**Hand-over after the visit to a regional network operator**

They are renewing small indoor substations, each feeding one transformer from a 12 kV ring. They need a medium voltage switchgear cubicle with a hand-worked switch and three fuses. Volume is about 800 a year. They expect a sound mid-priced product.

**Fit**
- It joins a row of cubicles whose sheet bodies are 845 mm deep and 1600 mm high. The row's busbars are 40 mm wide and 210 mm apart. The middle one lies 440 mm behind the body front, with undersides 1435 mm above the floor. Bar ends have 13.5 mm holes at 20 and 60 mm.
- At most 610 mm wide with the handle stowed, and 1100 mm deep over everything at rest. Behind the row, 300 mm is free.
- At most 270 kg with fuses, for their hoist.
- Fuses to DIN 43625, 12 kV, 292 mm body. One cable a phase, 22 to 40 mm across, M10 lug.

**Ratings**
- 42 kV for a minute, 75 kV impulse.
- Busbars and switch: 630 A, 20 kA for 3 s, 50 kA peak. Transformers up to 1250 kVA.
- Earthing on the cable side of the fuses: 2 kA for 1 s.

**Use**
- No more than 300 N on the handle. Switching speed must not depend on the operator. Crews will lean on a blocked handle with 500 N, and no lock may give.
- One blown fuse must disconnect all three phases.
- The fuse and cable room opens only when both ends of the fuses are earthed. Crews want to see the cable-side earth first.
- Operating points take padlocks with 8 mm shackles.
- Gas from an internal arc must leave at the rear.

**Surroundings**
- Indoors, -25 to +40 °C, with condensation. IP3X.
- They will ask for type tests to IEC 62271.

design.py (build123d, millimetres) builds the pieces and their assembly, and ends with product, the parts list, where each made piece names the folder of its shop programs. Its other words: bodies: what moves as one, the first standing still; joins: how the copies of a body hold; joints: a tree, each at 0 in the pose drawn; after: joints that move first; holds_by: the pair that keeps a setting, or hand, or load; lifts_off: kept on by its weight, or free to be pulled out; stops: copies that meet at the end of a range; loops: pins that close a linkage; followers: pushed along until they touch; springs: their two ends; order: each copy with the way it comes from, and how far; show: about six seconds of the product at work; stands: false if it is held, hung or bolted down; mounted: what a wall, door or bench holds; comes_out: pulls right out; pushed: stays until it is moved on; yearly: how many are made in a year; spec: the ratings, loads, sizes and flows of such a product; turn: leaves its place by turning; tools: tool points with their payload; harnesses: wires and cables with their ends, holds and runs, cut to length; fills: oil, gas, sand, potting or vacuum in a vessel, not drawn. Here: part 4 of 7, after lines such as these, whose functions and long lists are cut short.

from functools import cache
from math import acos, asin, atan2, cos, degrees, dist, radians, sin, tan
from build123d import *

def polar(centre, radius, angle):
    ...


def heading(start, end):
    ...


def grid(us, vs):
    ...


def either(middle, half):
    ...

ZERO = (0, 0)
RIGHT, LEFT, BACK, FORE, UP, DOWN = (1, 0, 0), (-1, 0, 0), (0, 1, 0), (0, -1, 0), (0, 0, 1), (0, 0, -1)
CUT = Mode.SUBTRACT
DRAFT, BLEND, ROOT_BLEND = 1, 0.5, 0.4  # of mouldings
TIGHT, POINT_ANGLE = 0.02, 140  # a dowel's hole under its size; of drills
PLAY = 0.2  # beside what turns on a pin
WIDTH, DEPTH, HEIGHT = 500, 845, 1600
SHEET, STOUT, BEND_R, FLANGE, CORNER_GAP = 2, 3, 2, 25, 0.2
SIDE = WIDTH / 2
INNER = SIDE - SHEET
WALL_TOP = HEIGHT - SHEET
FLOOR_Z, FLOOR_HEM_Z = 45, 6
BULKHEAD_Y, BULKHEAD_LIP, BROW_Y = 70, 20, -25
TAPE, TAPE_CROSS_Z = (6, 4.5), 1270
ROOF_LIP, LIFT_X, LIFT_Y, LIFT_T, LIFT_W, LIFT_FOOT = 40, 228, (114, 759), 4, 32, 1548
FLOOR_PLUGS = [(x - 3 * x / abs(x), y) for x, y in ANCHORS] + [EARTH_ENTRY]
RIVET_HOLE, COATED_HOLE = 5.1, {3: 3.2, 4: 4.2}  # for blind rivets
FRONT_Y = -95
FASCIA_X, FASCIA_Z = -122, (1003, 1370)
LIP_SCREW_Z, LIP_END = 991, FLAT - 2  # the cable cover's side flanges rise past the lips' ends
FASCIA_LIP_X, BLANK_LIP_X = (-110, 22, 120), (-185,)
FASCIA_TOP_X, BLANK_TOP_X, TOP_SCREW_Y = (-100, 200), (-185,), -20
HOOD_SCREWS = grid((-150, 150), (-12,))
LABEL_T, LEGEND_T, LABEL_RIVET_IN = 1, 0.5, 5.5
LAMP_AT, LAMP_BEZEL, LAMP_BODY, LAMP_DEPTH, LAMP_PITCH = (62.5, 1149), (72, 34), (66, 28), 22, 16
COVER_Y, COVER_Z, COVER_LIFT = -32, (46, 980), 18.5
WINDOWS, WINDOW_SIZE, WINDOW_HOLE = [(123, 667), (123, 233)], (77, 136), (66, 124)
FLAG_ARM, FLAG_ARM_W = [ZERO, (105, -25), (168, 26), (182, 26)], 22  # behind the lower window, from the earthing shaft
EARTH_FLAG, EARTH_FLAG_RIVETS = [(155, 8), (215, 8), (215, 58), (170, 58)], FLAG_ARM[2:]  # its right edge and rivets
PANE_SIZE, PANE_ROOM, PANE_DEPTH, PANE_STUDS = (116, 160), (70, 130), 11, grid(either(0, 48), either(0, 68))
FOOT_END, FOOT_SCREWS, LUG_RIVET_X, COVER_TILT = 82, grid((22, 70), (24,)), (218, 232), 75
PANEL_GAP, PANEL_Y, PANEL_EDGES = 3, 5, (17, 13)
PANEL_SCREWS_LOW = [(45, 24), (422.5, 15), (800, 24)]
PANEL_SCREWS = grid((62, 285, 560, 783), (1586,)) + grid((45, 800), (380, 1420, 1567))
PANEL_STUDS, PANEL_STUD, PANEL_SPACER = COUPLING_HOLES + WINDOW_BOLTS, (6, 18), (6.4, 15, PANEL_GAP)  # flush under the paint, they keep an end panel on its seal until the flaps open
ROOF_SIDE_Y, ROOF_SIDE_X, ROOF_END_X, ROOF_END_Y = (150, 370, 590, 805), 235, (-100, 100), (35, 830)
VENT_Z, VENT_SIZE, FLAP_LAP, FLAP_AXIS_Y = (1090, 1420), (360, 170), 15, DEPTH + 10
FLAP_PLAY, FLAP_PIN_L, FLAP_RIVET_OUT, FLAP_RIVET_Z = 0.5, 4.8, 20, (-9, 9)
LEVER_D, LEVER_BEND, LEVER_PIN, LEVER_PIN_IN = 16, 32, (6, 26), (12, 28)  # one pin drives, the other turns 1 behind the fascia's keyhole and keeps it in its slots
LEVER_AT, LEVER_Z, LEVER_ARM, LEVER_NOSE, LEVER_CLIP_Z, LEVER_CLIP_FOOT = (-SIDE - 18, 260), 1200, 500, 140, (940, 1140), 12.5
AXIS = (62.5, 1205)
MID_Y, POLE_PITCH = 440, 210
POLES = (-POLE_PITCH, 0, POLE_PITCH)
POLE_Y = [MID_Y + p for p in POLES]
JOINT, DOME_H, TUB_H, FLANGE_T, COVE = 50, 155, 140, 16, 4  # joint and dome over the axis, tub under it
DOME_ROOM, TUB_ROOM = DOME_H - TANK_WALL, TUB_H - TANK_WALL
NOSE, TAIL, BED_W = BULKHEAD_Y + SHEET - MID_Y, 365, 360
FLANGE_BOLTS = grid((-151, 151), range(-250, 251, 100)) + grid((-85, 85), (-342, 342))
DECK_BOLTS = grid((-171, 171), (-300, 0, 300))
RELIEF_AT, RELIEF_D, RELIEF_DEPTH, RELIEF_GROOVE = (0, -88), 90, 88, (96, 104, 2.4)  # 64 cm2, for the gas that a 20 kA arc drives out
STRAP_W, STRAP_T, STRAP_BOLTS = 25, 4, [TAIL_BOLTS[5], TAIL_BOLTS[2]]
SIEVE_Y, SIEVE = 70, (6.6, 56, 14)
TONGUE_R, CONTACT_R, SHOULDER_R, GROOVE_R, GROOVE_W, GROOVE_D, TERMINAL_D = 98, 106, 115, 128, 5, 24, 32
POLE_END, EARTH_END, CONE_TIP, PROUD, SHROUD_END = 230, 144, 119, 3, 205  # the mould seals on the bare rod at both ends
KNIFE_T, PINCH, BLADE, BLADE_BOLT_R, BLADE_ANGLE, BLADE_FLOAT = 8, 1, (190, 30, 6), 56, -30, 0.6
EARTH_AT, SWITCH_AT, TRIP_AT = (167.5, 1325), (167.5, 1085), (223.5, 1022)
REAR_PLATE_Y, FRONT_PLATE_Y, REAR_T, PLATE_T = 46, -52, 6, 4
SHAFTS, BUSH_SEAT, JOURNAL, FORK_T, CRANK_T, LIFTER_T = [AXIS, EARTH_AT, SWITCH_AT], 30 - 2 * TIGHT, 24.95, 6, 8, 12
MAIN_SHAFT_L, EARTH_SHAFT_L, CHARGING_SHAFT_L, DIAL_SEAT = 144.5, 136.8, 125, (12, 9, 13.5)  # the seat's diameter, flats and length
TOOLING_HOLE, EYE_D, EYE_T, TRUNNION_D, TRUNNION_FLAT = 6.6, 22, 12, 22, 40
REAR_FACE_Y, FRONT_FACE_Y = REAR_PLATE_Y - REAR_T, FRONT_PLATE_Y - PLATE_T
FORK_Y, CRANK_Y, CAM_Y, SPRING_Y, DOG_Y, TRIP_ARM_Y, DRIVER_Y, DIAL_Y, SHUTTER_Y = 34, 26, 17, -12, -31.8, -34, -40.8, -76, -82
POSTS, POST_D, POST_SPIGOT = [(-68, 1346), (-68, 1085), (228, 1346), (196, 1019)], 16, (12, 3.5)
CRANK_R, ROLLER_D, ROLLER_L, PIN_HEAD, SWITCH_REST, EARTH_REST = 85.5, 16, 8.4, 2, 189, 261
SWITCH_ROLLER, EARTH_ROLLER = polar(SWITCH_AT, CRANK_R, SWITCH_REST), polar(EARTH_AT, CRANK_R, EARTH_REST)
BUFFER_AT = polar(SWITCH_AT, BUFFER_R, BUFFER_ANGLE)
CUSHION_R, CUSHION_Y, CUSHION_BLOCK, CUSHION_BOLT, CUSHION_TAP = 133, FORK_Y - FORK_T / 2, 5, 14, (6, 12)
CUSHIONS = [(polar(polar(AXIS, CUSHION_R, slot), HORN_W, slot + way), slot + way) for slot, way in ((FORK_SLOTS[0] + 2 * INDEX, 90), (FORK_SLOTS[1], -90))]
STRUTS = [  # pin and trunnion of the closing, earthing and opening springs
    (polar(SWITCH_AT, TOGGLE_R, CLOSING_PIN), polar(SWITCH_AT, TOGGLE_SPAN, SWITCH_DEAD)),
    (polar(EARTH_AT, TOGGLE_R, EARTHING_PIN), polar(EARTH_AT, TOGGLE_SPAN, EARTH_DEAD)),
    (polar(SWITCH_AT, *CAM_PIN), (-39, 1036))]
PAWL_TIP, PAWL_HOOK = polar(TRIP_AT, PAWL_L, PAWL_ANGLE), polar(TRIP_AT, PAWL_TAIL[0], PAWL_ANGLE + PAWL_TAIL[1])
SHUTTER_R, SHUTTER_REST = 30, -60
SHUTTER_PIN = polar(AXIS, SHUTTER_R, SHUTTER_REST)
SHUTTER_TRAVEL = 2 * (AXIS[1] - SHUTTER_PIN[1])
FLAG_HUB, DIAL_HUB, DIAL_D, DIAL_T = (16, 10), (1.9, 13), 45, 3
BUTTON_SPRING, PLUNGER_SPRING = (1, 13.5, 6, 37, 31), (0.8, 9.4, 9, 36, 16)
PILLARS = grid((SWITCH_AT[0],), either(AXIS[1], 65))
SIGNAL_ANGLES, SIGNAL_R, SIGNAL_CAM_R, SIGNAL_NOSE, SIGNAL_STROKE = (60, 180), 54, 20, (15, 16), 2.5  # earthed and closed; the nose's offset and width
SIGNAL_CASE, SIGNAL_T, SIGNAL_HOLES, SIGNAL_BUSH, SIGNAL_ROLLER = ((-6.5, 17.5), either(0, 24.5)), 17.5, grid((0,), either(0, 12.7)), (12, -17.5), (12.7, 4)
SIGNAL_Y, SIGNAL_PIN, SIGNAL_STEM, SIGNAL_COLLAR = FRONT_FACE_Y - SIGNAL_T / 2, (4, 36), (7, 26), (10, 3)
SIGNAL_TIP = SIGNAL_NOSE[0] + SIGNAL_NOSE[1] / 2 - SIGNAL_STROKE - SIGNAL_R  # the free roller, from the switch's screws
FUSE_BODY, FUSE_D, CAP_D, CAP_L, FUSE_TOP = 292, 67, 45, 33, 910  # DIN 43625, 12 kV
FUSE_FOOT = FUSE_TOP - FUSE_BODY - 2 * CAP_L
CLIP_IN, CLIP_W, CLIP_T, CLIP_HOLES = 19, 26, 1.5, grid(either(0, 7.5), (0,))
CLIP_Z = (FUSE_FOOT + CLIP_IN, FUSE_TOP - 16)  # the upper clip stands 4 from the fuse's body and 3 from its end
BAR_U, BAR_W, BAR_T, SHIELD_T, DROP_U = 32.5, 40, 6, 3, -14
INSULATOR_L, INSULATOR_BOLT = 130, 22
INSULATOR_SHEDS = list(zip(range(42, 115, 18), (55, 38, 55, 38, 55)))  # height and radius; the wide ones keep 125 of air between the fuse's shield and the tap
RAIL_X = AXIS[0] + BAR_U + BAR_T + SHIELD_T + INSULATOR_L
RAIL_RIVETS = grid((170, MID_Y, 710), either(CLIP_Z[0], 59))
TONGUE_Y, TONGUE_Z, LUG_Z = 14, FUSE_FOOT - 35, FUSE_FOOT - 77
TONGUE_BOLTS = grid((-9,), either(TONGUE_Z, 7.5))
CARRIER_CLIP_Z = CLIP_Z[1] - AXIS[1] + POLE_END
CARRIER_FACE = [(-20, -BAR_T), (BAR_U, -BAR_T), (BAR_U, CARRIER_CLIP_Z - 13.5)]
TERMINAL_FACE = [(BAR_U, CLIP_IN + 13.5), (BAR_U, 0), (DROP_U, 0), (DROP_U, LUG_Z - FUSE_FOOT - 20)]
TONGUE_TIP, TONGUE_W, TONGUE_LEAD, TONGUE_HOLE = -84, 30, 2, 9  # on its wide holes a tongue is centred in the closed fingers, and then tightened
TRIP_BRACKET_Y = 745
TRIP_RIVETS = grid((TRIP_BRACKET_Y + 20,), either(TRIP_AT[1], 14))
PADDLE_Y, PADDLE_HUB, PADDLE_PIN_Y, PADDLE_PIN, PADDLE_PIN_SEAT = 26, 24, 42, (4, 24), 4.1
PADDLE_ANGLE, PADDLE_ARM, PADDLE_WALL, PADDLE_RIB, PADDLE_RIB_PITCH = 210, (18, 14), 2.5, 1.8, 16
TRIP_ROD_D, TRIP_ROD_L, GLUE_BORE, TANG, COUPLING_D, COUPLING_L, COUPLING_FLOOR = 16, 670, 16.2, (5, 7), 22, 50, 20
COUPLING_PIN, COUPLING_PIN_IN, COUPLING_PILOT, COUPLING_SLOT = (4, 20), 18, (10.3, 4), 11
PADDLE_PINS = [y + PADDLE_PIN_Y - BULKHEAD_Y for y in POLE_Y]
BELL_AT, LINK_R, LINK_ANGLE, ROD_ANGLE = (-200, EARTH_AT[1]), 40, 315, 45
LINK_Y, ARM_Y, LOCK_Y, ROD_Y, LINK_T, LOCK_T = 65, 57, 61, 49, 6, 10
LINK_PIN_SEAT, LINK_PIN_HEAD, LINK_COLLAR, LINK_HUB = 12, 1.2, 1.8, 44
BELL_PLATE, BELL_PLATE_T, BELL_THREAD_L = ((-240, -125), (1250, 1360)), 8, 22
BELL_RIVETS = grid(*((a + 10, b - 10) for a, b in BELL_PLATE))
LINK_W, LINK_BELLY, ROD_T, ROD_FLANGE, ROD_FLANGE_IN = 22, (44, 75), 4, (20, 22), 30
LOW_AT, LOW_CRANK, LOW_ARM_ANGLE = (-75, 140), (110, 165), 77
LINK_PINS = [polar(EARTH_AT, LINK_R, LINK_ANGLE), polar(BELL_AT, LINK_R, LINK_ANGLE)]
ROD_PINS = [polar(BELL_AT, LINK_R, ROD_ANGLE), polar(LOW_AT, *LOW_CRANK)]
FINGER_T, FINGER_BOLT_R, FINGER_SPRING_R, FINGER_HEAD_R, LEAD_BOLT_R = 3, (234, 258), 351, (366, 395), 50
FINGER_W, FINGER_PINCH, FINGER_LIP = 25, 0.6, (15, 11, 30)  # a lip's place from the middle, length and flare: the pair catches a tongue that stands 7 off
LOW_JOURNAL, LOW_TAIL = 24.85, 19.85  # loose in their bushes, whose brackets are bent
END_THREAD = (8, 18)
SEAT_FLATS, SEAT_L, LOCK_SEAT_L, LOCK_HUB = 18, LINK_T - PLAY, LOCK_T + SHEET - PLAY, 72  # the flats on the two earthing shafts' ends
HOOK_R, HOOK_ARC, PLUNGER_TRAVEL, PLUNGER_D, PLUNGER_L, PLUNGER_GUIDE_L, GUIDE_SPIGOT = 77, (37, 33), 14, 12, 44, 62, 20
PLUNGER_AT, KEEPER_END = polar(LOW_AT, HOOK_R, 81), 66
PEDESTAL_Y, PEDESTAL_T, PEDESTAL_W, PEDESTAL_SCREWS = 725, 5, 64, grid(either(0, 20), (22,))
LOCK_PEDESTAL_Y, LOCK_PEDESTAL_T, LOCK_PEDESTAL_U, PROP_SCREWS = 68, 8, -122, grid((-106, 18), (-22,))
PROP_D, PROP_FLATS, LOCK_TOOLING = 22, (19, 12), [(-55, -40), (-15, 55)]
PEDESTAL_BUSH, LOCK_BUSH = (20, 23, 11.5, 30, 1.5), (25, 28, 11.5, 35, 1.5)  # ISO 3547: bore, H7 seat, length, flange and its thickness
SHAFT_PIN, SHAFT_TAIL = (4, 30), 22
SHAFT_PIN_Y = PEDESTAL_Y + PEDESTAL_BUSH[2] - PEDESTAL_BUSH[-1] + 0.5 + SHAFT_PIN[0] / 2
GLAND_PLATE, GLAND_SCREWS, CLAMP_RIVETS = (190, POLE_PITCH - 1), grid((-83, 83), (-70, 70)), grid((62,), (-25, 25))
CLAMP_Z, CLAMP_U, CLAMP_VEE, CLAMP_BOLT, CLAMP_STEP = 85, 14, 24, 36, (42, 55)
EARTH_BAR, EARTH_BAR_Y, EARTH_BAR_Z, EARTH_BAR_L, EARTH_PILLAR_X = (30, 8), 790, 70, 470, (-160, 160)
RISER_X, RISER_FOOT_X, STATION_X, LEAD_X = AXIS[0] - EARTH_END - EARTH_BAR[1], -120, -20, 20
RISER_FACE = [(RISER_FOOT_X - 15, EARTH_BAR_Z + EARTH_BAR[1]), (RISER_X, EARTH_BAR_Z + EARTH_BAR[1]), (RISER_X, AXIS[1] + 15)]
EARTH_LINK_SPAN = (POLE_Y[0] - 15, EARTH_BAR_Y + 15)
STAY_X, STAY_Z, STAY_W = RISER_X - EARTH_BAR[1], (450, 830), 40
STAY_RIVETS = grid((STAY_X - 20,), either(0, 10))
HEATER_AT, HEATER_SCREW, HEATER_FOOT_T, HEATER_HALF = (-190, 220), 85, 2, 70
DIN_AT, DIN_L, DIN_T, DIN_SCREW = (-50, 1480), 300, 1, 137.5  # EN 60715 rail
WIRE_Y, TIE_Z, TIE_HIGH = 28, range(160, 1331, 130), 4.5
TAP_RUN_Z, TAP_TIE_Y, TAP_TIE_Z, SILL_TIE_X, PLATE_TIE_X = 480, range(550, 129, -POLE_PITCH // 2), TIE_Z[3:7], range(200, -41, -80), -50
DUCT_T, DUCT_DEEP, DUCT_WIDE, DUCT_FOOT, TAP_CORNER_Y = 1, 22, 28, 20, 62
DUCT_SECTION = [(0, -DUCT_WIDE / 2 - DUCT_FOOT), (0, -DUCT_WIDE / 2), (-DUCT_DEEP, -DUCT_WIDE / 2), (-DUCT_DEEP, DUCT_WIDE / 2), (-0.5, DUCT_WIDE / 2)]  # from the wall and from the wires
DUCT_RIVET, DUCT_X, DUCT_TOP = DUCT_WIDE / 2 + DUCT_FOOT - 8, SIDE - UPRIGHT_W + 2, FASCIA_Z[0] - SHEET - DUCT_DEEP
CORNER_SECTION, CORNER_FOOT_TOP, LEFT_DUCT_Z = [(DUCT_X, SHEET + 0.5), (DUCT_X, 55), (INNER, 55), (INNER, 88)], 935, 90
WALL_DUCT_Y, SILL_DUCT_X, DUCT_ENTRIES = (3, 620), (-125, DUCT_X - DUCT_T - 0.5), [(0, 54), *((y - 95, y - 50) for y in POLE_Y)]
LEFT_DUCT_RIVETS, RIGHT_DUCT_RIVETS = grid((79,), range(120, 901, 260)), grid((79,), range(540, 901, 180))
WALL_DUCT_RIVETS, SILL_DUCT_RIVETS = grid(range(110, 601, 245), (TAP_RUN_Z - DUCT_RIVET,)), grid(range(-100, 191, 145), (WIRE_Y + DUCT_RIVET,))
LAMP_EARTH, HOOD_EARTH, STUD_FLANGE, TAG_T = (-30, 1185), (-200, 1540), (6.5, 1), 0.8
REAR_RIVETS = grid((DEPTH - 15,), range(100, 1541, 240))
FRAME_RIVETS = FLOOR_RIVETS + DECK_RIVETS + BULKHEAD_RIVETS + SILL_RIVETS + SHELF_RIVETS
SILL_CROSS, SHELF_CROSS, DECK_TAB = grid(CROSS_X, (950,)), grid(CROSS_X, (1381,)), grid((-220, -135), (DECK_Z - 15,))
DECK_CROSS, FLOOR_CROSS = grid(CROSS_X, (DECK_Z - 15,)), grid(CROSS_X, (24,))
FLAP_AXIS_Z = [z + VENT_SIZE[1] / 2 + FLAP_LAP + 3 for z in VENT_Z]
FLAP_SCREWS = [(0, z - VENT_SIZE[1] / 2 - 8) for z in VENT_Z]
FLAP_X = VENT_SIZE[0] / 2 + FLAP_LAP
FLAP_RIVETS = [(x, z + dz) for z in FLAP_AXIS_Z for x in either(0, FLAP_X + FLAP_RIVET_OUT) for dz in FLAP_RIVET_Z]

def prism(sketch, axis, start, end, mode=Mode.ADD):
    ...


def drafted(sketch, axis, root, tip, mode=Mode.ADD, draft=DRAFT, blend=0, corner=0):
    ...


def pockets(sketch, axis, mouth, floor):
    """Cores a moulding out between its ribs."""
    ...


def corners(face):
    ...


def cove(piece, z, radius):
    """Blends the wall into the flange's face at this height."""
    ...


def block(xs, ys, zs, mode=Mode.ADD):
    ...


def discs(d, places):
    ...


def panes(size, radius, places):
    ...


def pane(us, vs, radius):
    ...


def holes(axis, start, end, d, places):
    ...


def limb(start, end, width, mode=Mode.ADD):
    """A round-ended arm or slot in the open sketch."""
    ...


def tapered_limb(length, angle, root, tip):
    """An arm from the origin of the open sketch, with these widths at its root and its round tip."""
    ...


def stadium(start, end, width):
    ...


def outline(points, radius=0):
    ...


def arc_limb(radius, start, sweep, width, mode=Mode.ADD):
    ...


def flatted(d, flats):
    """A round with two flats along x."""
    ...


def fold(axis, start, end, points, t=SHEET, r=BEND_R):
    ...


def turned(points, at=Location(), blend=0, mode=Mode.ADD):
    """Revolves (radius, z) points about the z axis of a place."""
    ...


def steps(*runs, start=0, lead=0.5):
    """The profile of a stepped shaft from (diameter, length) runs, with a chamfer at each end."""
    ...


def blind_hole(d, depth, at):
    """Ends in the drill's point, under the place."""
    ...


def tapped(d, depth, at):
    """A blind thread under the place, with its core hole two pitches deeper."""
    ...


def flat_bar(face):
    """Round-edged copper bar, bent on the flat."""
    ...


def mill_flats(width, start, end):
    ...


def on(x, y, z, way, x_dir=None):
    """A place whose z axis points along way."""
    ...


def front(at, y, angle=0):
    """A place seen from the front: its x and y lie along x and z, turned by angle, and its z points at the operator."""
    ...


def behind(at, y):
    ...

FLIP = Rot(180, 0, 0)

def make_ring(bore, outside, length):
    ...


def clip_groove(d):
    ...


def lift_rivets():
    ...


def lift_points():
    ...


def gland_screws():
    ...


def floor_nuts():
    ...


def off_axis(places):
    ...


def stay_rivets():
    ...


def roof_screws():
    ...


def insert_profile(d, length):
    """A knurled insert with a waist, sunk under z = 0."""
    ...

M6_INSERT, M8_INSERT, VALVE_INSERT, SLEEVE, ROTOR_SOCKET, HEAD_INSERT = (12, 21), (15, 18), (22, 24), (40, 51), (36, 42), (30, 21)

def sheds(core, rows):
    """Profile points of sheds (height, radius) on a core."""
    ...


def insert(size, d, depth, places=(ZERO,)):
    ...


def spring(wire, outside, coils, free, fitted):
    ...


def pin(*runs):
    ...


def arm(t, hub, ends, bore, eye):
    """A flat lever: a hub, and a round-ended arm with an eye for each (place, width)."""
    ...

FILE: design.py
def make_shutter_crank():
    return arm(PLATE_T, 24, [(polar(ZERO, SHUTTER_R, SHUTTER_REST - BLADE_ANGLE), 14)], flatted(*(s + 0.1 for s in DIAL_SEAT[:2])), 6 - TIGHT)


def make_shutter():
    """Rides on the crank pin: it covers the switch socket when earthed and the earth socket when closed."""
    reach = SHUTTER_PIN[0] - SWITCH_AT[0]
    with BuildPart() as shutter:
        with BuildSketch():
            RectangleRounded(26, 212, 4)
            add(pane((reach - 6, 0), (3, 19), 3))
            for _, z in PILLARS:
                limb((0, z - SHUTTER_PIN[1]), (0, z - SHUTTER_PIN[1] - SHUTTER_TRAVEL), 8.2, CUT)
        extrude(amount=SHEET)
    return shutter.part


def make_shutter_pillar():
    return pin((8.03, PLATE_T), (14, FRONT_FACE_Y - SHUTTER_Y - PLAY), (7.9, SHEET + 2 * PLAY), clip_groove(6), (7.9, 2))


def make_indicator():
    """Its raised bar lies along the blades."""
    wall, back = DIAL_HUB
    with BuildPart() as disc:
        prism(discs(DIAL_D, [ZERO]), "z", back, back + DIAL_T)
        chamfer(disc.edges().sort_by(Axis.Z)[-1], 0.5)
        drafted(flatted(*(s + 2 * wall for s in DIAL_SEAT[:2])), "z", back, 0, draft=0.6)
        cove(disc, back, BLEND)
        prism(panes((16, 4), 1, grid((-13.5, 13.5), (0,))), "z", back + DIAL_T, back + DIAL_T + 1.5)
        drafted(flatted(*(s + 0.3 for s in DIAL_SEAT[:2])), "z", 0, back, CUT, 0.5)
        holes("z", back, back + DIAL_T, 4.5, [ZERO])
    return disc.part


def make_signal_cam():
    """Its nose presses one auxiliary switch in the last 20 degrees before earthed, the other before closed."""
    with BuildPart() as cam:
        with BuildSketch() as face:
            Circle(SIGNAL_CAM_R)
            limb(ZERO, polar(ZERO, SIGNAL_NOSE[0], SIGNAL_ANGLES[0] - BLADE_ANGLE), SIGNAL_NOSE[1])
            fillet(corners(face), 8)
        extrude(amount=CRANK_T)
        holes("z", 0, CRANK_T, 25, [ZERO])
        holes("x", -SIGNAL_CAM_R, SIGNAL_CAM_R, SIGNAL_PIN[0], [(0, CRANK_T / 2)])
    return cam.part


def make_signal_switch():
    """The origin lies between its screws; the plunger points along -x."""
    middle, collar = [(0, SIGNAL_T / 2)], SIGNAL_TIP + SIGNAL_STEM[1]
    with BuildPart() as case:
        prism(pane(*SIGNAL_CASE, 2), "z", 0, SIGNAL_T)
        prism(discs(SIGNAL_BUSH[0], middle), "x", SIGNAL_BUSH[1], 0)
        holes("z", 0, SIGNAL_T, 4.2, SIGNAL_HOLES)
        holes("x", SIGNAL_TIP, collar, SIGNAL_STEM[0], middle)
        holes("x", collar, collar + SIGNAL_COLLAR[1] + SIGNAL_STROKE + 1, SIGNAL_COLLAR[0], middle)
    return case.part


def make_signal_plunger():
    """Along z from the tip of its roller."""
    (d, wide), (stem, length) = SIGNAL_ROLLER, SIGNAL_STEM
    with BuildPart() as plunger:
        turned(steps((stem, length - wide), SIGNAL_COLLAR, start=wide))
        prism(discs(d, [(0, d / 2)]), "x", *either(0, wide / 2))
    return plunger.part


# ======================================================================== fuse bay

def make_fuse():
    with BuildPart() as fuse:
        turned(steps((CAP_D, CAP_L), (FUSE_D, FUSE_BODY), (CAP_D, CAP_L), lead=2))
        chamfer(fuse.edges().filter_by(GeomType.CIRCLE).group_by(SortBy.RADIUS)[-1], 3)
        prism(discs(10, [ZERO]), "z", FUSE_TOP - FUSE_FOOT, FUSE_TOP - FUSE_FOOT + 1)
    return fuse.part


def make_fuse_clip():
    """Grips a DIN 43625 cap; it opens toward -x."""
    crest, root = CAP_D / 2 / cos(radians(25)), BAR_U - CLIP_T
    throat, waist = polar((0, crest), 14.5, 205), polar((0, crest), 16, -25)
    jaw = [polar(throat, 9, 150), throat, (0, crest), waist, (root, waist[1])]
    radii = [3, CAP_D / 2, 3, 3]
    with BuildPart() as clip:
        fold("z", -CLIP_W / 2, CLIP_W / 2, jaw + [(u, -v) for u, v in jaw[::-1]], CLIP_T, radii + radii[::-1])
        holes("x", root, BAR_U, 6.4, CLIP_HOLES)
    return clip.part


def make_fuse_shield():
    back = BAR_U + BAR_T
    with BuildPart() as shield:
        fold("z", -28, 13, [(-28, 30), (back, 30), (back, -30), (-28, -30)], SHIELD_T, 9)
        prism(pane((-28, 80), (-28, 13), 20), "y", -40, 40, Mode.INTERSECT)
        holes("x", back, back + SHIELD_T, 6.4, CLIP_HOLES)
    return shield.part


def make_fuse_carrier():
    """Hangs under the switch; the origin lies on the terminal's face."""
    with BuildPart() as bar:
        add(flat_bar(CARRIER_FACE))
        holes("z", -BAR_T, 0, 13, [ZERO])
        holes("x", BAR_U, BAR_U + BAR_T, 6.4, [(y, CARRIER_CLIP_Z + z) for y, z in CLIP_HOLES])
    return bar.part


def make_cable_terminal():
    """Carries the lower clip, stops the fuse and takes the cable's lug; the origin lies at the fuse's foot."""
    with BuildPart() as bar:
        add(flat_bar(TERMINAL_FACE))
        holes("x", BAR_U, BAR_U + BAR_T, 6.4, [(y, CLIP_IN + z) for y, z in CLIP_HOLES])
        holes("x", DROP_U, 0, 6.4, [(y, z - FUSE_FOOT) for y, z in TONGUE_BOLTS])
        holes("x", DROP_U, 0, 11, [(0, LUG_Z - FUSE_FOOT)])
    return bar.part


def make_earth_tongue():
    """Reaches out so far that the earth parts well after the hook has barred the cover."""
    with BuildPart() as tongue:
        fold("z", *either(0, TONGUE_W / 2), [(TONGUE_TIP, TONGUE_Y), (DROP_U - BAR_T, TONGUE_Y), (DROP_U - BAR_T, -BAR_W / 2)], BAR_T, 1.5 * BAR_T)
        chamfer(tongue.edges().filter_by(Axis.Z).group_by(Axis.X)[0], TONGUE_LEAD)
        holes("x", DROP_U - BAR_T, DROP_U, TONGUE_HOLE, [(y, z - TONGUE_Z) for y, z in TONGUE_BOLTS])
    return tongue.part


TAP_PLACE, TAP_INSERT, CAPACITOR = on(35, 0, 12, RIGHT), (10, 42), (18, 92)
HEAD_THREAD, HEAD_HOLES, CAPACITOR_PIN = (6, 13), [(z, y) for y, z in CLIP_HOLES], 4
ARRESTER, ARRESTER_LEAD, ARRESTER_PLACE = (5, 5), (1, 2.25), on(0, TAP_INSERT[0] / 2, 12.8, BACK)
TAP_SOCKET = TAP_PLACE.inverse() * Pos(0, 0, TAP_PLACE.position.Z + TAP_INSERT[0] / 2)


def make_insulator():
    """A post with a capacitor cast in between its head and the tap in its foot, and an arrester from the tap to an earthed insert."""
    profile = [(0, 0), (35, 0), (35, 22), (24, 27), *sheds(24, INSULATOR_SHEDS), (23, INSULATOR_L), (0, INSULATOR_L)]
    with BuildPart() as post:
        turned(profile, blend=1.2)
        turned(insert_profile(*HEAD_INSERT), Pos(0, 0, INSULATOR_L), mode=CUT)
        turned(insert_profile(*TAP_INSERT), TAP_PLACE, mode=CUT)
        for y in either(0, INSULATOR_BOLT):
            turned(insert_profile(*M8_INSERT), on(0, y, 0, DOWN), mode=CUT)
        add(make_capacitor(), mode=CUT)
        add(ARRESTER_PLACE * make_tap_arrester(1), mode=CUT)
    return post.part


def make_capacitor():
    with BuildPart() as rod:
        turned(steps((CAPACITOR_PIN, 9), (CAPACITOR[0], CAPACITOR[1] - 4), start=12, lead=0))
    return rod.part


def make_tap_arrester(longer=0):
    """Keeps the tap under 90 V when the lamps are unplugged or a lead is broken."""
    lead = ARRESTER_LEAD[0], ARRESTER_LEAD[1] + longer
    with BuildPart() as tube:
        turned(steps(lead, ARRESTER, lead, start=-longer, lead=0))
    return tube.part


def make_head_insert():
    return insert(HEAD_INSERT, *HEAD_THREAD, HEAD_HOLES)


def make_tap_insert():
    with BuildPart() as tap:
        add(insert(TAP_INSERT, 4, 10))
        blind_hole(CAPACITOR_PIN, TAP_INSERT[0] / 2, TAP_SOCKET)
    return tap.part


def make_insulator_rail():
    z = CLIP_Z[0]
    with BuildPart() as rail:
        fold("y", 150, 730, [(INNER, z - 70), (INNER, z - 44), (RAIL_X + SHEET, z - 44), (RAIL_X + SHEET, z + 44), (INNER, z + 44), (INNER, z + 70)])
        holes("x", RAIL_X, INNER, RIVET_HOLE, RAIL_RIVETS)
        holes("x", RAIL_X, INNER, 9, [(v, z) for y in POLE_Y for v in either(y, INSULATOR_BOLT)])
    return rail.part


def make_trip_coupling(slotted=True):
    """Its mouth rides on the trip shaft, wherever the mechanism stands, and its slot takes the tang."""
    with BuildPart() as sleeve:
        turned(steps((COUPLING_D, COUPLING_L), lead=1))
        blind_hole(*COUPLING_PILOT, FLIP)
        if slotted:
            block(either(0, COUPLING_D), either(0, TANG[0] / 2 + 0.1), (0, COUPLING_SLOT), CUT)
        holes("z", COUPLING_FLOOR, COUPLING_L, GLUE_BORE, [ZERO])
        holes("x", -COUPLING_D, COUPLING_D, COUPLING_PIN[0] - TIGHT, [(0, COUPLING_FLOOR + COUPLING_PIN_IN)])
    return sleeve.part


def make_trip_pivot():
    """Caps the rear end of the trip rod; its shoulder on the bracket keeps the coupling on its tang."""
    with BuildPart() as cap:
        turned(steps((20, 16 + TRIP_BRACKET_Y - 0.5 - BULKHEAD_Y - TRIP_ROD_L), (10, 8), start=-16))
        holes("z", -16, 0, GLUE_BORE, [ZERO])
    return cap.part


def make_trip_rod():
    """Along z from the floor of its coupling."""
    with BuildPart() as rod:
        prism(discs(TRIP_ROD_D, [ZERO]), "z", 0, TRIP_ROD_L)
        holes("y", -TRIP_ROD_D, TRIP_ROD_D, PADDLE_PIN_SEAT, grid((0,), PADDLE_PINS))
        holes("x", -TRIP_ROD_D, TRIP_ROD_D, COUPLING_PIN[0], [(0, COUPLING_PIN_IN)])
    return rod.part


def make_paddle():
    """Reaches round the fuse carrier to the striker; its slanted ribs keep it from twisting. The origin lies on the trip rod, at its pole."""
    u, v = AXIS[0] - TRIP_AT[0], FUSE_TOP + 3 - TRIP_AT[1]
    (wide, deep), knee = PADDLE_ARM, v + 12
    zigzag = [polar(polar(ZERO, 6 + k * PADDLE_RIB_PITCH, PADDLE_ANGLE), (-1)**k * (wide - PADDLE_WALL) / 2, PADDLE_ANGLE + 90) for k in range(1, 12)]
    foot = [(-8, 20), (-8, 12), (-1.5, 12), (-1.5, 3), (-6, 3), (-6, 0), (20, 0), (20, 3), (1.5, 3), (1.5, 12), (10, 12), (10, 15), (-5, 15), (-5, 20)]
    with BuildSketch() as beam:
        Rectangle(-2 * u, wide, rotation=PADDLE_ANGLE, align=(Align.MIN, Align.CENTER))
        with Locations((u - 8, knee)):
            Rectangle(-2 * u, -2 * v, align=Align.MIN, mode=Mode.INTERSECT)
    with BuildSketch() as hollows:
        offset(beam.sketch, -PADDLE_WALL)
        Circle(11.5, mode=CUT)
        for start, finish in zip(zigzag, zigzag[1:]):
            limb(start, finish, PADDLE_RIB, CUT)
    with BuildPart() as paddle:
        drafted(beam.sketch, "y", PADDLE_Y, PADDLE_Y + deep, corner=1)
        pockets(hollows.sketch, "y", PADDLE_Y + deep, PADDLE_Y + PADDLE_WALL)
        drafted(discs(23, [ZERO]), "y", PADDLE_Y, PADDLE_Y + PADDLE_HUB)
        drafted(outline([(u + du, v + dv) for du, dv in foot]), "y", PADDLE_Y, -8, draft=0.6, corner=0.8)
        drafted(discs(16.6, [ZERO]), "y", PADDLE_Y, PADDLE_Y + PADDLE_HUB, CUT, 0.6)
        holes("z", -12, 12, PADDLE_PIN[0], [(0, PADDLE_PIN_Y)])
    return paddle.part

def make_trip_bracket():
    with BuildPart() as bracket:
        fold("z", *either(TRIP_AT[1], 24), [(TRIP_AT[0] - 15, TRIP_BRACKET_Y), (INNER, TRIP_BRACKET_Y), (INNER, TRIP_BRACKET_Y + 32)])
        holes("y", TRIP_BRACKET_Y, TRIP_BRACKET_Y + SHEET, 10.3, [TRIP_AT])
        holes("x", INNER - SHEET, INNER, RIVET_HOLE, TRIP_RIVETS)
    return bracket.part


# ======================================================================== earthing

def link_crank(angles, bore):
    with BuildPart() as lever:
        with BuildSketch():
            Circle(LINK_HUB / 2)
            for angle in angles:
                tapered_limb(LINK_R, angle, LINK_HUB - 2, LINK_W)
            add(bore, mode=CUT)
        extrude(amount=LINK_T)
        holes("z", 0, LINK_T, LINK_PIN_SEAT, [polar(ZERO, LINK_R, angle) for angle in angles])
    return lever.part


def make_link_arm():
    return link_crank([LINK_ANGLE], flatted(JOURNAL + 0.15, SEAT_FLATS + 0.1))


def make_bell_crank():
    return link_crank([LINK_ANGLE, ROD_ANGLE], discs(16, [ZERO]))


def make_bell_plate():
    """Behind the bulkhead: it keeps the bell crank's stud from bending the sheet."""
    with BuildPart() as plate:
        prism(pane(*BELL_PLATE, 8), "z", 0, BELL_PLATE_T)
        holes("z", 0, BELL_PLATE_T, 10.5, [BELL_AT])
        holes("z", 0, BELL_PLATE_T, RIVET_HOLE, BELL_RIVETS)
    return plate.part


def make_bell_stud():
    return pin((10, BELL_THREAD_L - 3), (7.7, 3), (24, BULKHEAD_Y - ARM_Y - PLAY), (15.95, LINK_T + 2 * PLAY), clip_groove(12), (15.95, 2.5))


def link_pin(t):
    """Pressed through its crank up to the head, so that head and clip keep it in."""
    return pin((15, LINK_PIN_HEAD), (LINK_PIN_SEAT + 0.05, t + LINK_COLLAR), (9.9, LINK_T + 2 * PLAY), clip_groove(8), (9.9, 1.5))


def make_link_pin():
    return link_pin(LINK_T)


def make_lock_crank_pin():
    return link_pin(LOCK_T)


def link(length, t):
    with BuildPart() as bar:
        with BuildSketch():
            limb(ZERO, (length, 0), LINK_W)
        extrude(amount=t)
        holes("z", 0, t, 10, [ZERO, (length, 0)])
    return bar.part


def make_cross_link():
    length, (wide, inset) = dist(*LINK_PINS), LINK_BELLY
    with BuildPart() as bar:
        add(link(length, LINK_T))
        prism(stadium((inset, 0), (length - inset, 0), wide), "z", 0, LINK_T)
    return bar.part


def make_earthing_rod():
    """It pushes the earth off; as a channel it buckles at 17 kN."""
    length, (half, deep) = dist(*ROD_PINS), ROD_FLANGE
    with BuildPart() as rod:
        add(link(length, ROD_T))
        fold("x", ROD_FLANGE_IN, length - ROD_FLANGE_IN, [(-half, deep), (-half, 0), (half, 0), (half, deep)], ROD_T, ROD_T)
    return rod.part


def make_lock_crank():
    """Turns the earthing shaft; its hook enters the cover's keeper as the earth comes off, and bears the lever's force if the plunger bars it."""
    with BuildPart() as lever:
        with BuildSketch() as face:
            Circle(LOCK_HUB / 2)
            tapered_limb(*LOW_CRANK, 64, 24)
            tapered_limb(HOOK_R - 5, HOOK_ARC[0] - 3, 50, 26)
            arc_limb(HOOK_R, *HOOK_ARC, 14)
            fillet(corners(face), 5)
            add(flatted(LOW_JOURNAL + 0.15, SEAT_FLATS + 0.1), mode=CUT)
        extrude(amount=LOCK_T)
        holes("z", 0, LOCK_T, LINK_PIN_SEAT, [polar(ZERO, *LOW_CRANK)])
    return lever.part


def make_earthing_shaft():
    """The origin lies behind the lock crank; a shoulder and a cross pin hold it in the rear pedestal."""
    body = PEDESTAL_Y - PEDESTAL_BUSH[-1] - PLAY - LOCK_Y
    with BuildPart() as shaft:
        turned(steps((LOW_TAIL, SHAFT_TAIL), (LOW_JOURNAL, body + LOCK_SEAT_L), start=-body - SHAFT_TAIL))
        mill_flats(SEAT_FLATS, 0, LOCK_SEAT_L)
        tapped(*END_THREAD, Pos(0, 0, LOCK_SEAT_L))
        holes("y", -JOURNAL, JOURNAL, SHAFT_PIN[0] - TIGHT, [(0, LOCK_Y - SHAFT_PIN_Y)])
    return shaft.part


def make_flag_arm():
    """Sits on the flats of the earthing shaft, and holds the flag behind the lower window while the earth is on."""
    with BuildPart() as lever:
        with BuildSketch():
            Circle(20)
            for start, finish in zip(FLAG_ARM, FLAG_ARM[1:]):
                limb(start, finish, FLAG_ARM_W)
            add(flatted(LOW_JOURNAL + 0.35, SEAT_FLATS + 0.3), mode=CUT)
        extrude(amount=SHEET)
        holes("z", 0, SHEET, COATED_HOLE[3], EARTH_FLAG_RIVETS)
    return lever.part


def make_earth_flag():
    with BuildPart() as flag:
        prism(outline(EARTH_FLAG, 2), "z", 0, LABEL_T)
        holes("z", 0, LABEL_T, COATED_HOLE[3], EARTH_FLAG_RIVETS)
    return flag.part


def make_earthing_arm():
    """The three are welded to the shaft in a jig that holds them by their bolt holes."""
    with BuildPart() as lever:
        with BuildSketch():
            Circle(22)
            add(pane((0, FINGER_BOLT_R[1] + 13), (-15, 15), 4))
            Circle((LOW_JOURNAL + 0.25) / 2, mode=CUT)
        extrude(amount=BAR_T)
        holes("z", 0, BAR_T, 6.4, grid((LEAD_BOLT_R, *FINGER_BOLT_R), (0,)))
    return lever.part


def make_earthing_finger():
    """Its head is flared on both edges, so that one piece serves both sides of the tongue."""
    half, length, flare = FINGER_LIP
    side = [(half, 0), polar((half, 0), length, flare)]
    with BuildPart() as finger:
        fold("x", *FINGER_HEAD_R, [(-u, v) for u, v in side[::-1]] + side, FINGER_T, FINGER_T)
        fillet([edge for edge in finger.edges().filter_by(GeomType.LINE) if abs(edge.length - FINGER_T) < 0.01 and edge.center().Z > 2 * FINGER_T], 4)
        with BuildSketch():
            limb((FINGER_BOLT_R[0], 0), (FINGER_HEAD_R[0], 0), FINGER_W)
        extrude(amount=FINGER_T)
        holes("z", 0, FINGER_T, 6.4, grid((*FINGER_BOLT_R, FINGER_SPRING_R), (0,)))
    return finger.part


def make_finger_spacer():
    return make_ring(6, 12, BAR_T - FINGER_PINCH)


def make_pedestal():
    """The origin lies on the floor plate, under the shaft, at the front face."""
    high = LOW_AT[1] - FLOOR_Z
    with BuildPart() as pedestal:
        fold("x", *either(0, PEDESTAL_W / 2), [(0, high + 25), (0, 0), (35, 0)], PEDESTAL_T, 1.5 * PEDESTAL_T)
        holes("y", 0, PEDESTAL_T, PEDESTAL_BUSH[1], [(0, high)])
        holes("z", 0, PEDESTAL_T, 6.6, PEDESTAL_SCREWS)
    return pedestal.part


def make_lock_pedestal():
    """Carries the shaft's front end and the plunger; its foot reaches under the rod, whose thrust two props take to the ground."""
    t, high = LOCK_PEDESTAL_T, LOW_AT[1] - FLOOR_Z
    top = high + HOOK_R + 20
    with BuildPart() as pedestal:
        fold("x", LOCK_PEDESTAL_U, PEDESTAL_W / 2, [(-40, 0), (t, 0), (t, top)], t, 1.5 * t)
        prism(outline([(LOCK_PEDESTAL_U, 40), (-PEDESTAL_W / 2, top), (LOCK_PEDESTAL_U, top)]), "y", 0, t, CUT)
        holes("y", 0, t, LOCK_BUSH[1], [(0, high)])
        holes("y", 0, t, GUIDE_SPIGOT + PLAY, [polar((0, high), HOOK_R, heading(LOW_AT, PLUNGER_AT))])
        holes("y", 0, t, TOOLING_HOLE, [(u, high + v) for u, v in LOCK_TOOLING])
        holes("z", 0, t, 6.6, PROP_SCREWS)
    return pedestal.part


def make_floor_prop():
    high = FLOOR_Z - SHEET
    with BuildPart() as prop:
        turned(steps((PROP_D, high)))
        mill_flats(PROP_FLATS[0], 0, PROP_FLATS[1])
        tapped(6, 12, Pos(0, 0, high))
    return prop.part


def make_plunger_guide():
    """Its spigot is welded into the lock pedestal."""
    with BuildPart() as guide:
        turned(steps((GUIDE_SPIGOT, LOCK_PEDESTAL_T), (24, PLUNGER_GUIDE_L - LOCK_PEDESTAL_T)))
        blind_hole(PLUNGER_D, KEEPER_END + PLUNGER_L + PLUNGER_SPRING[-1] - LOCK_PEDESTAL_Y - 0.45, FLIP)
        holes("z", 0, PLUNGER_GUIDE_L, 6, [ZERO])
    return guide.part


def make_plunger():
    return pin((PLUNGER_D - PLAY, PLUNGER_L), (5, 20 + PLUNGER_TRAVEL), clip_groove(4), (5, 2))


def make_plunger_spring():
    return spring(*PLUNGER_SPRING)


def make_earth_link():
    """Joins the three earth terminals; it lies along x."""
    wide, t = EARTH_BAR
    with BuildPart() as bar:
        block(EARTH_LINK_SPAN, either(0, wide / 2), (0, t))
        holes("z", 0, t, 9, grid(POLE_Y, (0,)))
        holes("z", 0, t, 11, [(EARTH_BAR_Y, 0)])
    return bar.part


def make_earth_riser():
    wide, t = EARTH_BAR
    foot = EARTH_BAR_Z + t
    with BuildPart() as bar:
        fold("y", -wide / 2, wide / 2, RISER_FACE, t, t)
        holes("z", foot, foot + t, 11, [(RISER_FOOT_X, 0)])
        holes("x", RISER_X - t, RISER_X, 11, [(0, AXIS[1])])
        holes("x", RISER_X - t, RISER_X, 6.6, grid((0,), STAY_Z))
    return bar.part


def make_riser_stay():
    """Holds the riser against the forces of a fault, and bonds the rear wall."""
    wall = DEPTH - SHEET
    with BuildPart() as stay:
        fold("z", *either(0, STAY_W / 2), [(STAY_X, EARTH_BAR_Y - EARTH_BAR[0] / 2), (STAY_X, wall), (STAY_X - 32, wall)])
        holes("x", STAY_X - SHEET, STAY_X, 6.6, [(EARTH_BAR_Y, 0)])
        holes("y", wall - SHEET, wall, RIVET_HOLE, STAY_RIVETS)
    return stay.part


def make_earth_bar():
    """Both ends have the drilling of a 30 bar end; three holes take the cables' screens, and an M12 bolt the station's earth conductor, which comes up through the floor plug behind it."""
    wide, t = EARTH_BAR
    with BuildPart() as bar:
        block(either(0, EARTH_BAR_L / 2), either(0, wide / 2), (0, t))
        holes("z", 0, t, 11, grid((*either(0, EARTH_BAR_L / 2 - 15), *either(0, EARTH_BAR_L / 2 - 45), RISER_FOOT_X), (0,)))
        holes("z", 0, t, 9, grid((60, 90, 120), (0,)))
        holes("z", 0, t, 13, [(STATION_X, 0)])
        holes("z", 0, t, 6.6, grid((*EARTH_PILLAR_X, LEAD_X), (0,)))
    return bar.part


def make_earth_pillar():
    return make_ring(6.6, 18, EARTH_BAR_Z - FLOOR_Z)


# ======================================================================== low voltage

def make_din_rail():
    """EN 60715, 35 x 7.5."""
    with BuildPart() as rail:
        fold("x", -DIN_L / 2, DIN_L / 2, [(-17.5, 6.5), (-13.5, 6.5), (-13.5, 0), (13.5, 0), (13.5, 6.5), (17.5, 6.5)], DIN_T, 0.8)
        with BuildSketch():
            with GridLocations(25, 1, 12, 1):
                SlotOverall(15, 5.3)
        extrude(amount=DIN_T, mode=CUT)
    return rail.part


@cache
def make_rail_device(width, height, shoulder, nose):
    """A modular device with its foot round the rail's lips."""
    with BuildPart() as device:
        block(either(0, width / 2), either(0, height / 2), (3.5, shoulder))
        block(either(0, width / 2), either(0, height / 4 + 1), (shoulder, nose))
        block(either(0, width / 2), (-17.6, 17.6), (6.4, 7.5), CUT)
        block(either(0, width / 2), (-15.5, 15.5), (0, 7.5), CUT)
        holes("z", shoulder - 5, shoulder, 4.5, grid((0,), either(0, 0.4 * height)))  # clamp screws
    return device.part


def corner_duct(bottom, rivets):
    """Shuts off the corner between right wall and upright; its foot ends under the sill."""
    with BuildPart() as duct:
        fold("z", bottom, DUCT_TOP, CORNER_SECTION, DUCT_T, DUCT_T)
        block((INNER - SHEET - 1.5, SIDE), (0, DEPTH), (CORNER_FOOT_TOP, DUCT_TOP), CUT)
        holes("x", INNER - DUCT_T, INNER, RIVET_HOLE, rivets)
    return duct.part


def make_right_duct():
    return corner_duct(TAP_RUN_Z + DUCT_WIDE / 2 + DUCT_T + 0.5, RIGHT_DUCT_RIVETS)


def make_left_duct():
    with BuildPart() as duct:
        mirror(corner_duct(LEFT_DUCT_Z, LEFT_DUCT_RIVETS), Plane.YZ)
    return duct.part


def make_wall_duct():
    """The taps' leads enter by notches in its top, and leave by a fourth into the right duct."""
    top = TAP_RUN_Z + DUCT_WIDE / 2
    with BuildPart() as duct:
        fold("y", *WALL_DUCT_Y, [(INNER + u, TAP_RUN_Z + v) for u, v in DUCT_SECTION], DUCT_T, DUCT_T)
        for ys in DUCT_ENTRIES:
            prism(pane((INNER - DUCT_DEEP + 6, SIDE + 5), ys, 3), "z", top, top + DUCT_T, CUT)
        holes("x", INNER - DUCT_T, INNER, RIVET_HOLE, WALL_DUCT_RIVETS)
    return duct.part


def make_sill_duct():
    top = DUCT_TOP + DUCT_DEEP
    with BuildPart() as duct:
        fold("x", *SILL_DUCT_X, [(WIRE_Y - v, top + u) for u, v in DUCT_SECTION], DUCT_T, DUCT_T)
        holes("z", top - DUCT_T, top, RIVET_HOLE, SILL_DUCT_RIVETS)
    return duct.part


def make_heater():
    with BuildPart() as heater:
        prism(panes((50, 2 * HEATER_SCREW + 16), 3, [ZERO]), "z", 0, HEATER_FOOT_T)
        block((-25, 25), either(0, HEATER_HALF), (HEATER_FOOT_T, 18))
        prism(panes((3, 2 * HEATER_HALF), 0.5, grid(range(-20, 21, 10), (0,))), "z", 18, 36)
        holes("z", 0, HEATER_FOOT_T, 5.5, grid((0,), either(0, HEATER_SCREW)))
    return heater.part


# ======================================================================== where the copies stand

HERE = [Location()]
TANK = Pos(AXIS[0], MID_Y, AXIS[1])
ROTOR = front(AXIS, MID_Y, BLADE_ANGLE)


def raised(places, height):
    return [at * Pos(0, 0, height) for at in places]


def under(places, grip):
    """The far faces of what the fasteners at these places go through."""
    return [at * Pos(0, 0, -grip) * FLIP for at in places]


def within(outer, inner):
    return [a * b for a in outer for b in inner]


def on_sides(places, x=SIDE):
    return [on(side * x, y, z, (side, 0, 0)) for side in (1, -1) for y, z in places]


def on_top(places, z):
    return [Pos(x, y, z) for x, y in places]


def on_front(places, y, angle=0):
    return [front(at, y, angle) for at in places]


def on_back(places, y):
    return [behind(at, y) for at in places]


def toward(start, end, y):
    """A place at start whose z axis points at end, in a plane across the cubicle."""
    return Pos(start[0], y, start[1]) * Rot(0, 90 - heading(start, end), 0)


def at_poles(z):
    return on_top(grid(AXIS[:1], POLE_Y), z)


def contacts(angle):
    return [front(AXIS, y, angle) for y in POLE_Y]


struts = [toward(pin_at, anchor, SPRING_Y) for pin_at, anchor in STRUTS]
cushions = [toward(at, polar(at, 1, angle), CUSHION_Y) for at, angle in CUSHIONS]
rollers = on_front([SWITCH_ROLLER, EARTH_ROLLER, BUFFER_AT], CRANK_Y + PLAY + ROLLER_L)
pawl_roller = [behind(PAWL_TIP, CRANK_Y - CRANK_T - PLAY - ROLLER_L)]
post_seats = on_back(POSTS, REAR_PLATE_Y) + on_front(POSTS, FRONT_FACE_Y)
signals = [front(polar(AXIS, SIGNAL_R, angle), FRONT_FACE_Y, angle) for angle in SIGNAL_ANGLES]
chutes = contacts(0) + contacts(180)
contact_seats = within(chutes + contacts(-90), [Pos(0, -CONTACT_R, KNIFE_T / 2)])
blade_seats = within([ROTOR], [Pos(u, 0, z + KNIFE_T / 2 + BLADE[2]) for z in POLES for u in either(0, BLADE_BOLT_R)])
flange_seats = within([TANK], on_top(FLANGE_BOLTS, JOINT + FLANGE_T))
deck_seats = within([TANK], on_top(DECK_BOLTS, JOINT))
sieve_seat = [TANK * Pos(0, SIEVE_Y, -TUB_ROOM)]
tail_seat = [behind(AXIS, MID_Y + TAIL)]
relief_seat = on_back(off_axis([RELIEF_AT]), MID_Y + TAIL)
earth_link_seats = [on(RISER_X, y, AXIS[1], LEFT) for y in POLE_Y]
riser_seats = [on(RISER_X - EARTH_BAR[1], EARTH_BAR_Y, AXIS[1], LEFT), Pos(RISER_FOOT_X, EARTH_BAR_Y, EARTH_BAR_Z + 2 * EARTH_BAR[1])]
riser_backs = under(riser_seats[:1], 2 * EARTH_BAR[1] + STRAP_T) + under(riser_seats[1:], 2 * EARTH_BAR[1])
station_seat = [Pos(STATION_X, EARTH_BAR_Y, EARTH_BAR_Z) * FLIP]
stay_seats = [on(RISER_X, EARTH_BAR_Y, z, RIGHT) for z in STAY_Z]
clips = at_poles(CLIP_Z[0]) + within(at_poles(CLIP_Z[1]), [FLIP])
clip_seats = within(clips, [on(BAR_U - CLIP_T, y, z, LEFT) for y, z in CLIP_HOLES])
carrier_seats = under(at_poles(AXIS[1] - POLE_END), BAR_T)
insulators = [on(RAIL_X, y, CLIP_Z[0], LEFT, DOWN) for y in POLE_Y]
insulator_feet = within(insulators, [on(0, y, 0, DOWN) for y in either(0, INSULATOR_BOLT)])
tongue_seats = within(at_poles(0), [on(DROP_U - BAR_T, y, z, LEFT) for y, z in TONGUE_BOLTS])
lug_seats = within(at_poles(LUG_Z), [on(DROP_U, 0, 0, LEFT)])
arms = [front(LOW_AT, y + TONGUE_Y + BAR_T, LOW_ARM_ANGLE) for y in POLE_Y]
finger_seats = within(arms, [Pos(r, 0, BAR_T + FINGER_T) for r in FINGER_BOLT_R])
pinch_seats = within(arms, [Pos(FINGER_SPRING_R, 0, BAR_T + FINGER_T)])
lead_seats = [arms[2] * Pos(LEAD_BOLT_R, 0, 0) * FLIP, Pos(LEAD_X, EARTH_BAR_Y, EARTH_BAR_Z + EARTH_BAR[1])]
gland_plates = at_poles(FLOOR_Z)
saddle_seats = within(gland_plates, [on(CLAMP_U - STOUT, y, SHEET + CLAMP_Z, LEFT) for y in either(0, CLAMP_BOLT)])
link_pins = raised(on_back(LINK_PINS, ARM_Y - LINK_T) + [front(ROD_PINS[0], ARM_Y), front(ROD_PINS[1], LOCK_Y)], -LINK_PIN_HEAD)
flag_arm = [front(LOW_AT, LOCK_Y - LOCK_T)]
end_seats = [behind(EARTH_AT, ARM_Y), *raised(flag_arm, SHEET)]
flaps = [Pos(0, FLAP_AXIS_Y, z) for z in FLAP_AXIS_Z]
flap_pins = within(flaps, [on(side * (FLAP_X + FLAP_PLAY + SHEET), 0, 0, (-side, 0, 0), FORE) for side in (1, -1)])
tray_top_seats = on_top(grid(FASCIA_TOP_X + BLANK_TOP_X, (TOP_SCREW_Y,)), FASCIA_Z[1])
tray_lip_seats = on_front(grid(FASCIA_LIP_X + BLANK_LIP_X, (LIP_SCREW_Z,)), -SHEET)
din_holes = grid(either(DIN_AT[0], DIN_SCREW), DIN_AT[1:])
taps = within(insulators, [TAP_PLACE])
hood_stud = [behind(HOOD_EARTH, FRONT_Y + SHEET)]
inner_panes = on_back(WINDOWS, COVER_Y + SHEET)
pane_studs = within(inner_panes, on_top(PANE_STUDS, 0))
lamps = [front(LAMP_AT, FRONT_Y)]
lever = [Pos(*LEVER_AT, LEVER_Z)]


def on_rail(*xs):
    return on_front(grid(xs, DIN_AT[1:]), BULKHEAD_Y)


PLACES = {
    # frame
    "Floor": HERE,
    "Right wall": HERE,
    "Left wall": HERE,
    "Deck": HERE,
    "Bulkhead": HERE,
    "Sill": HERE,
    "Shelf": HERE,
    "Rear wall": HERE,
    "Roof": [Pos(0, 0, WALL_TOP)],
    "Frame rivet": on_sides(FRAME_RIVETS),
    "Bulkhead rivet": on_front(SILL_CROSS + SHELF_CROSS, BULKHEAD_Y - SHEET) + on_front(DECK_TAB, BULKHEAD_Y),
    "Rear rivet": on_sides(REAR_RIVETS) + on_back(DECK_CROSS + FLOOR_CROSS + stay_rivets(), DEPTH),
    "Right wall nut": [on(INNER, y, z, LEFT) for y, z in PANEL_SCREWS] + under(on_top(grid((ROOF_SIDE_X,), ROOF_SIDE_Y), WALL_TOP), SHEET),
    "Left wall nut": [on(-INNER, y, z, RIGHT) for y, z in PANEL_SCREWS] + under(on_top(grid((-ROOF_SIDE_X,), ROOF_SIDE_Y), WALL_TOP), SHEET),
    "Floor nut": under(on_top(floor_nuts(), FLOOR_Z) + on_sides(PANEL_SCREWS_LOW, INNER), SHEET),
    "Brow nut": under(on_top(HOOD_SCREWS + grid(ROOF_END_X, ROOF_END_Y[:1]), WALL_TOP), SHEET),
    "Rear wall nut": under(on_top(grid(ROOF_END_X, ROOF_END_Y[1:]), WALL_TOP), SHEET),
    "Sill nut": under(tray_lip_seats, 2 * SHEET),
    "Shelf nut": under(tray_top_seats, 2 * SHEET),
    "Roof screw": on_top(roof_screws(), HEIGHT),
    "Lifting bracket": [Pos(x, y, 0) * Rot(0, 0, 180 * (x < 0)) for x, y in lift_points()],
    "Lifting nut": under(on_top(lift_points(), WALL_TOP), SHEET + LIFT_T),
    "Lifting rivet": on_sides(lift_rivets()),
    "Lifting bolt": on_top(lift_points(), HEIGHT),
    "Right end panel": HERE,
    "Left end panel": HERE,
    "Wall seal": [on(x, 0, 0, RIGHT, BACK) for x in (SIDE, -SIDE - TAPE[1])],
    "Panel washer": on_sides(PANEL_SCREWS + PANEL_SCREWS_LOW[1:]),
    "Panel screw": on_sides(PANEL_SCREWS + PANEL_SCREWS_LOW, SIDE + PANEL_GAP + SHEET),
    "Panel stud": under(on_sides(PANEL_STUDS), -PANEL_GAP - SHEET),
    "Panel spacer": on_sides(PANEL_STUDS),
    "Panel nut": under(on_sides(PANEL_STUDS), SHEET),
    "Right foot": [Pos(SIDE, 0, 0)],
    "Left foot": [Pos(-SIDE, 0, 0)],
    "Foot screw": on_sides(FOOT_SCREWS, SIDE + PANEL_GAP),
    "Foot nut": under(on_sides(FOOT_SCREWS, INNER), SHEET),
    "Relief flap": flaps,
    "Flap bracket": within(flaps, [Location(), Rot(0, 180, 0)]),
    "Flap rivet": on_back(FLAP_RIVETS, DEPTH + SHEET),
    "Flap pin": flap_pins,
    "Flap clip": raised(flap_pins, FLAP_PIN_L),
    "Flap screw": on_back(FLAP_SCREWS, DEPTH + SHEET),
    "Flap nut": on_front(FLAP_SCREWS, DEPTH - SHEET),
    "Gland plate": gland_plates,
    "Gland plate screw": on_top(gland_screws(), FLOOR_Z + SHEET),
    "Floor plug": on_top(FLOOR_PLUGS, FLOOR_Z),
    "Cable cone": raised(gland_plates, SHEET),
    "Clamp bracket": raised(gland_plates, SHEET),
    "Clamp rivet": within(gland_plates, on_top(CLAMP_RIVETS, 2 * SHEET)),
    "Cable saddle": raised(gland_plates, SHEET + CLAMP_Z),
    "Saddle bolt": saddle_seats,
    "Saddle nut": under(saddle_seats, STOUT + SHEET),
    "Lever": lever,
    "Lever grip": raised(lever, -LEVER_ARM),
    "Lever pin": within(lever, [Pos(0, LEVER_NOSE - inset, -LEVER_PIN[1] / 2) for inset in LEVER_PIN_IN]),
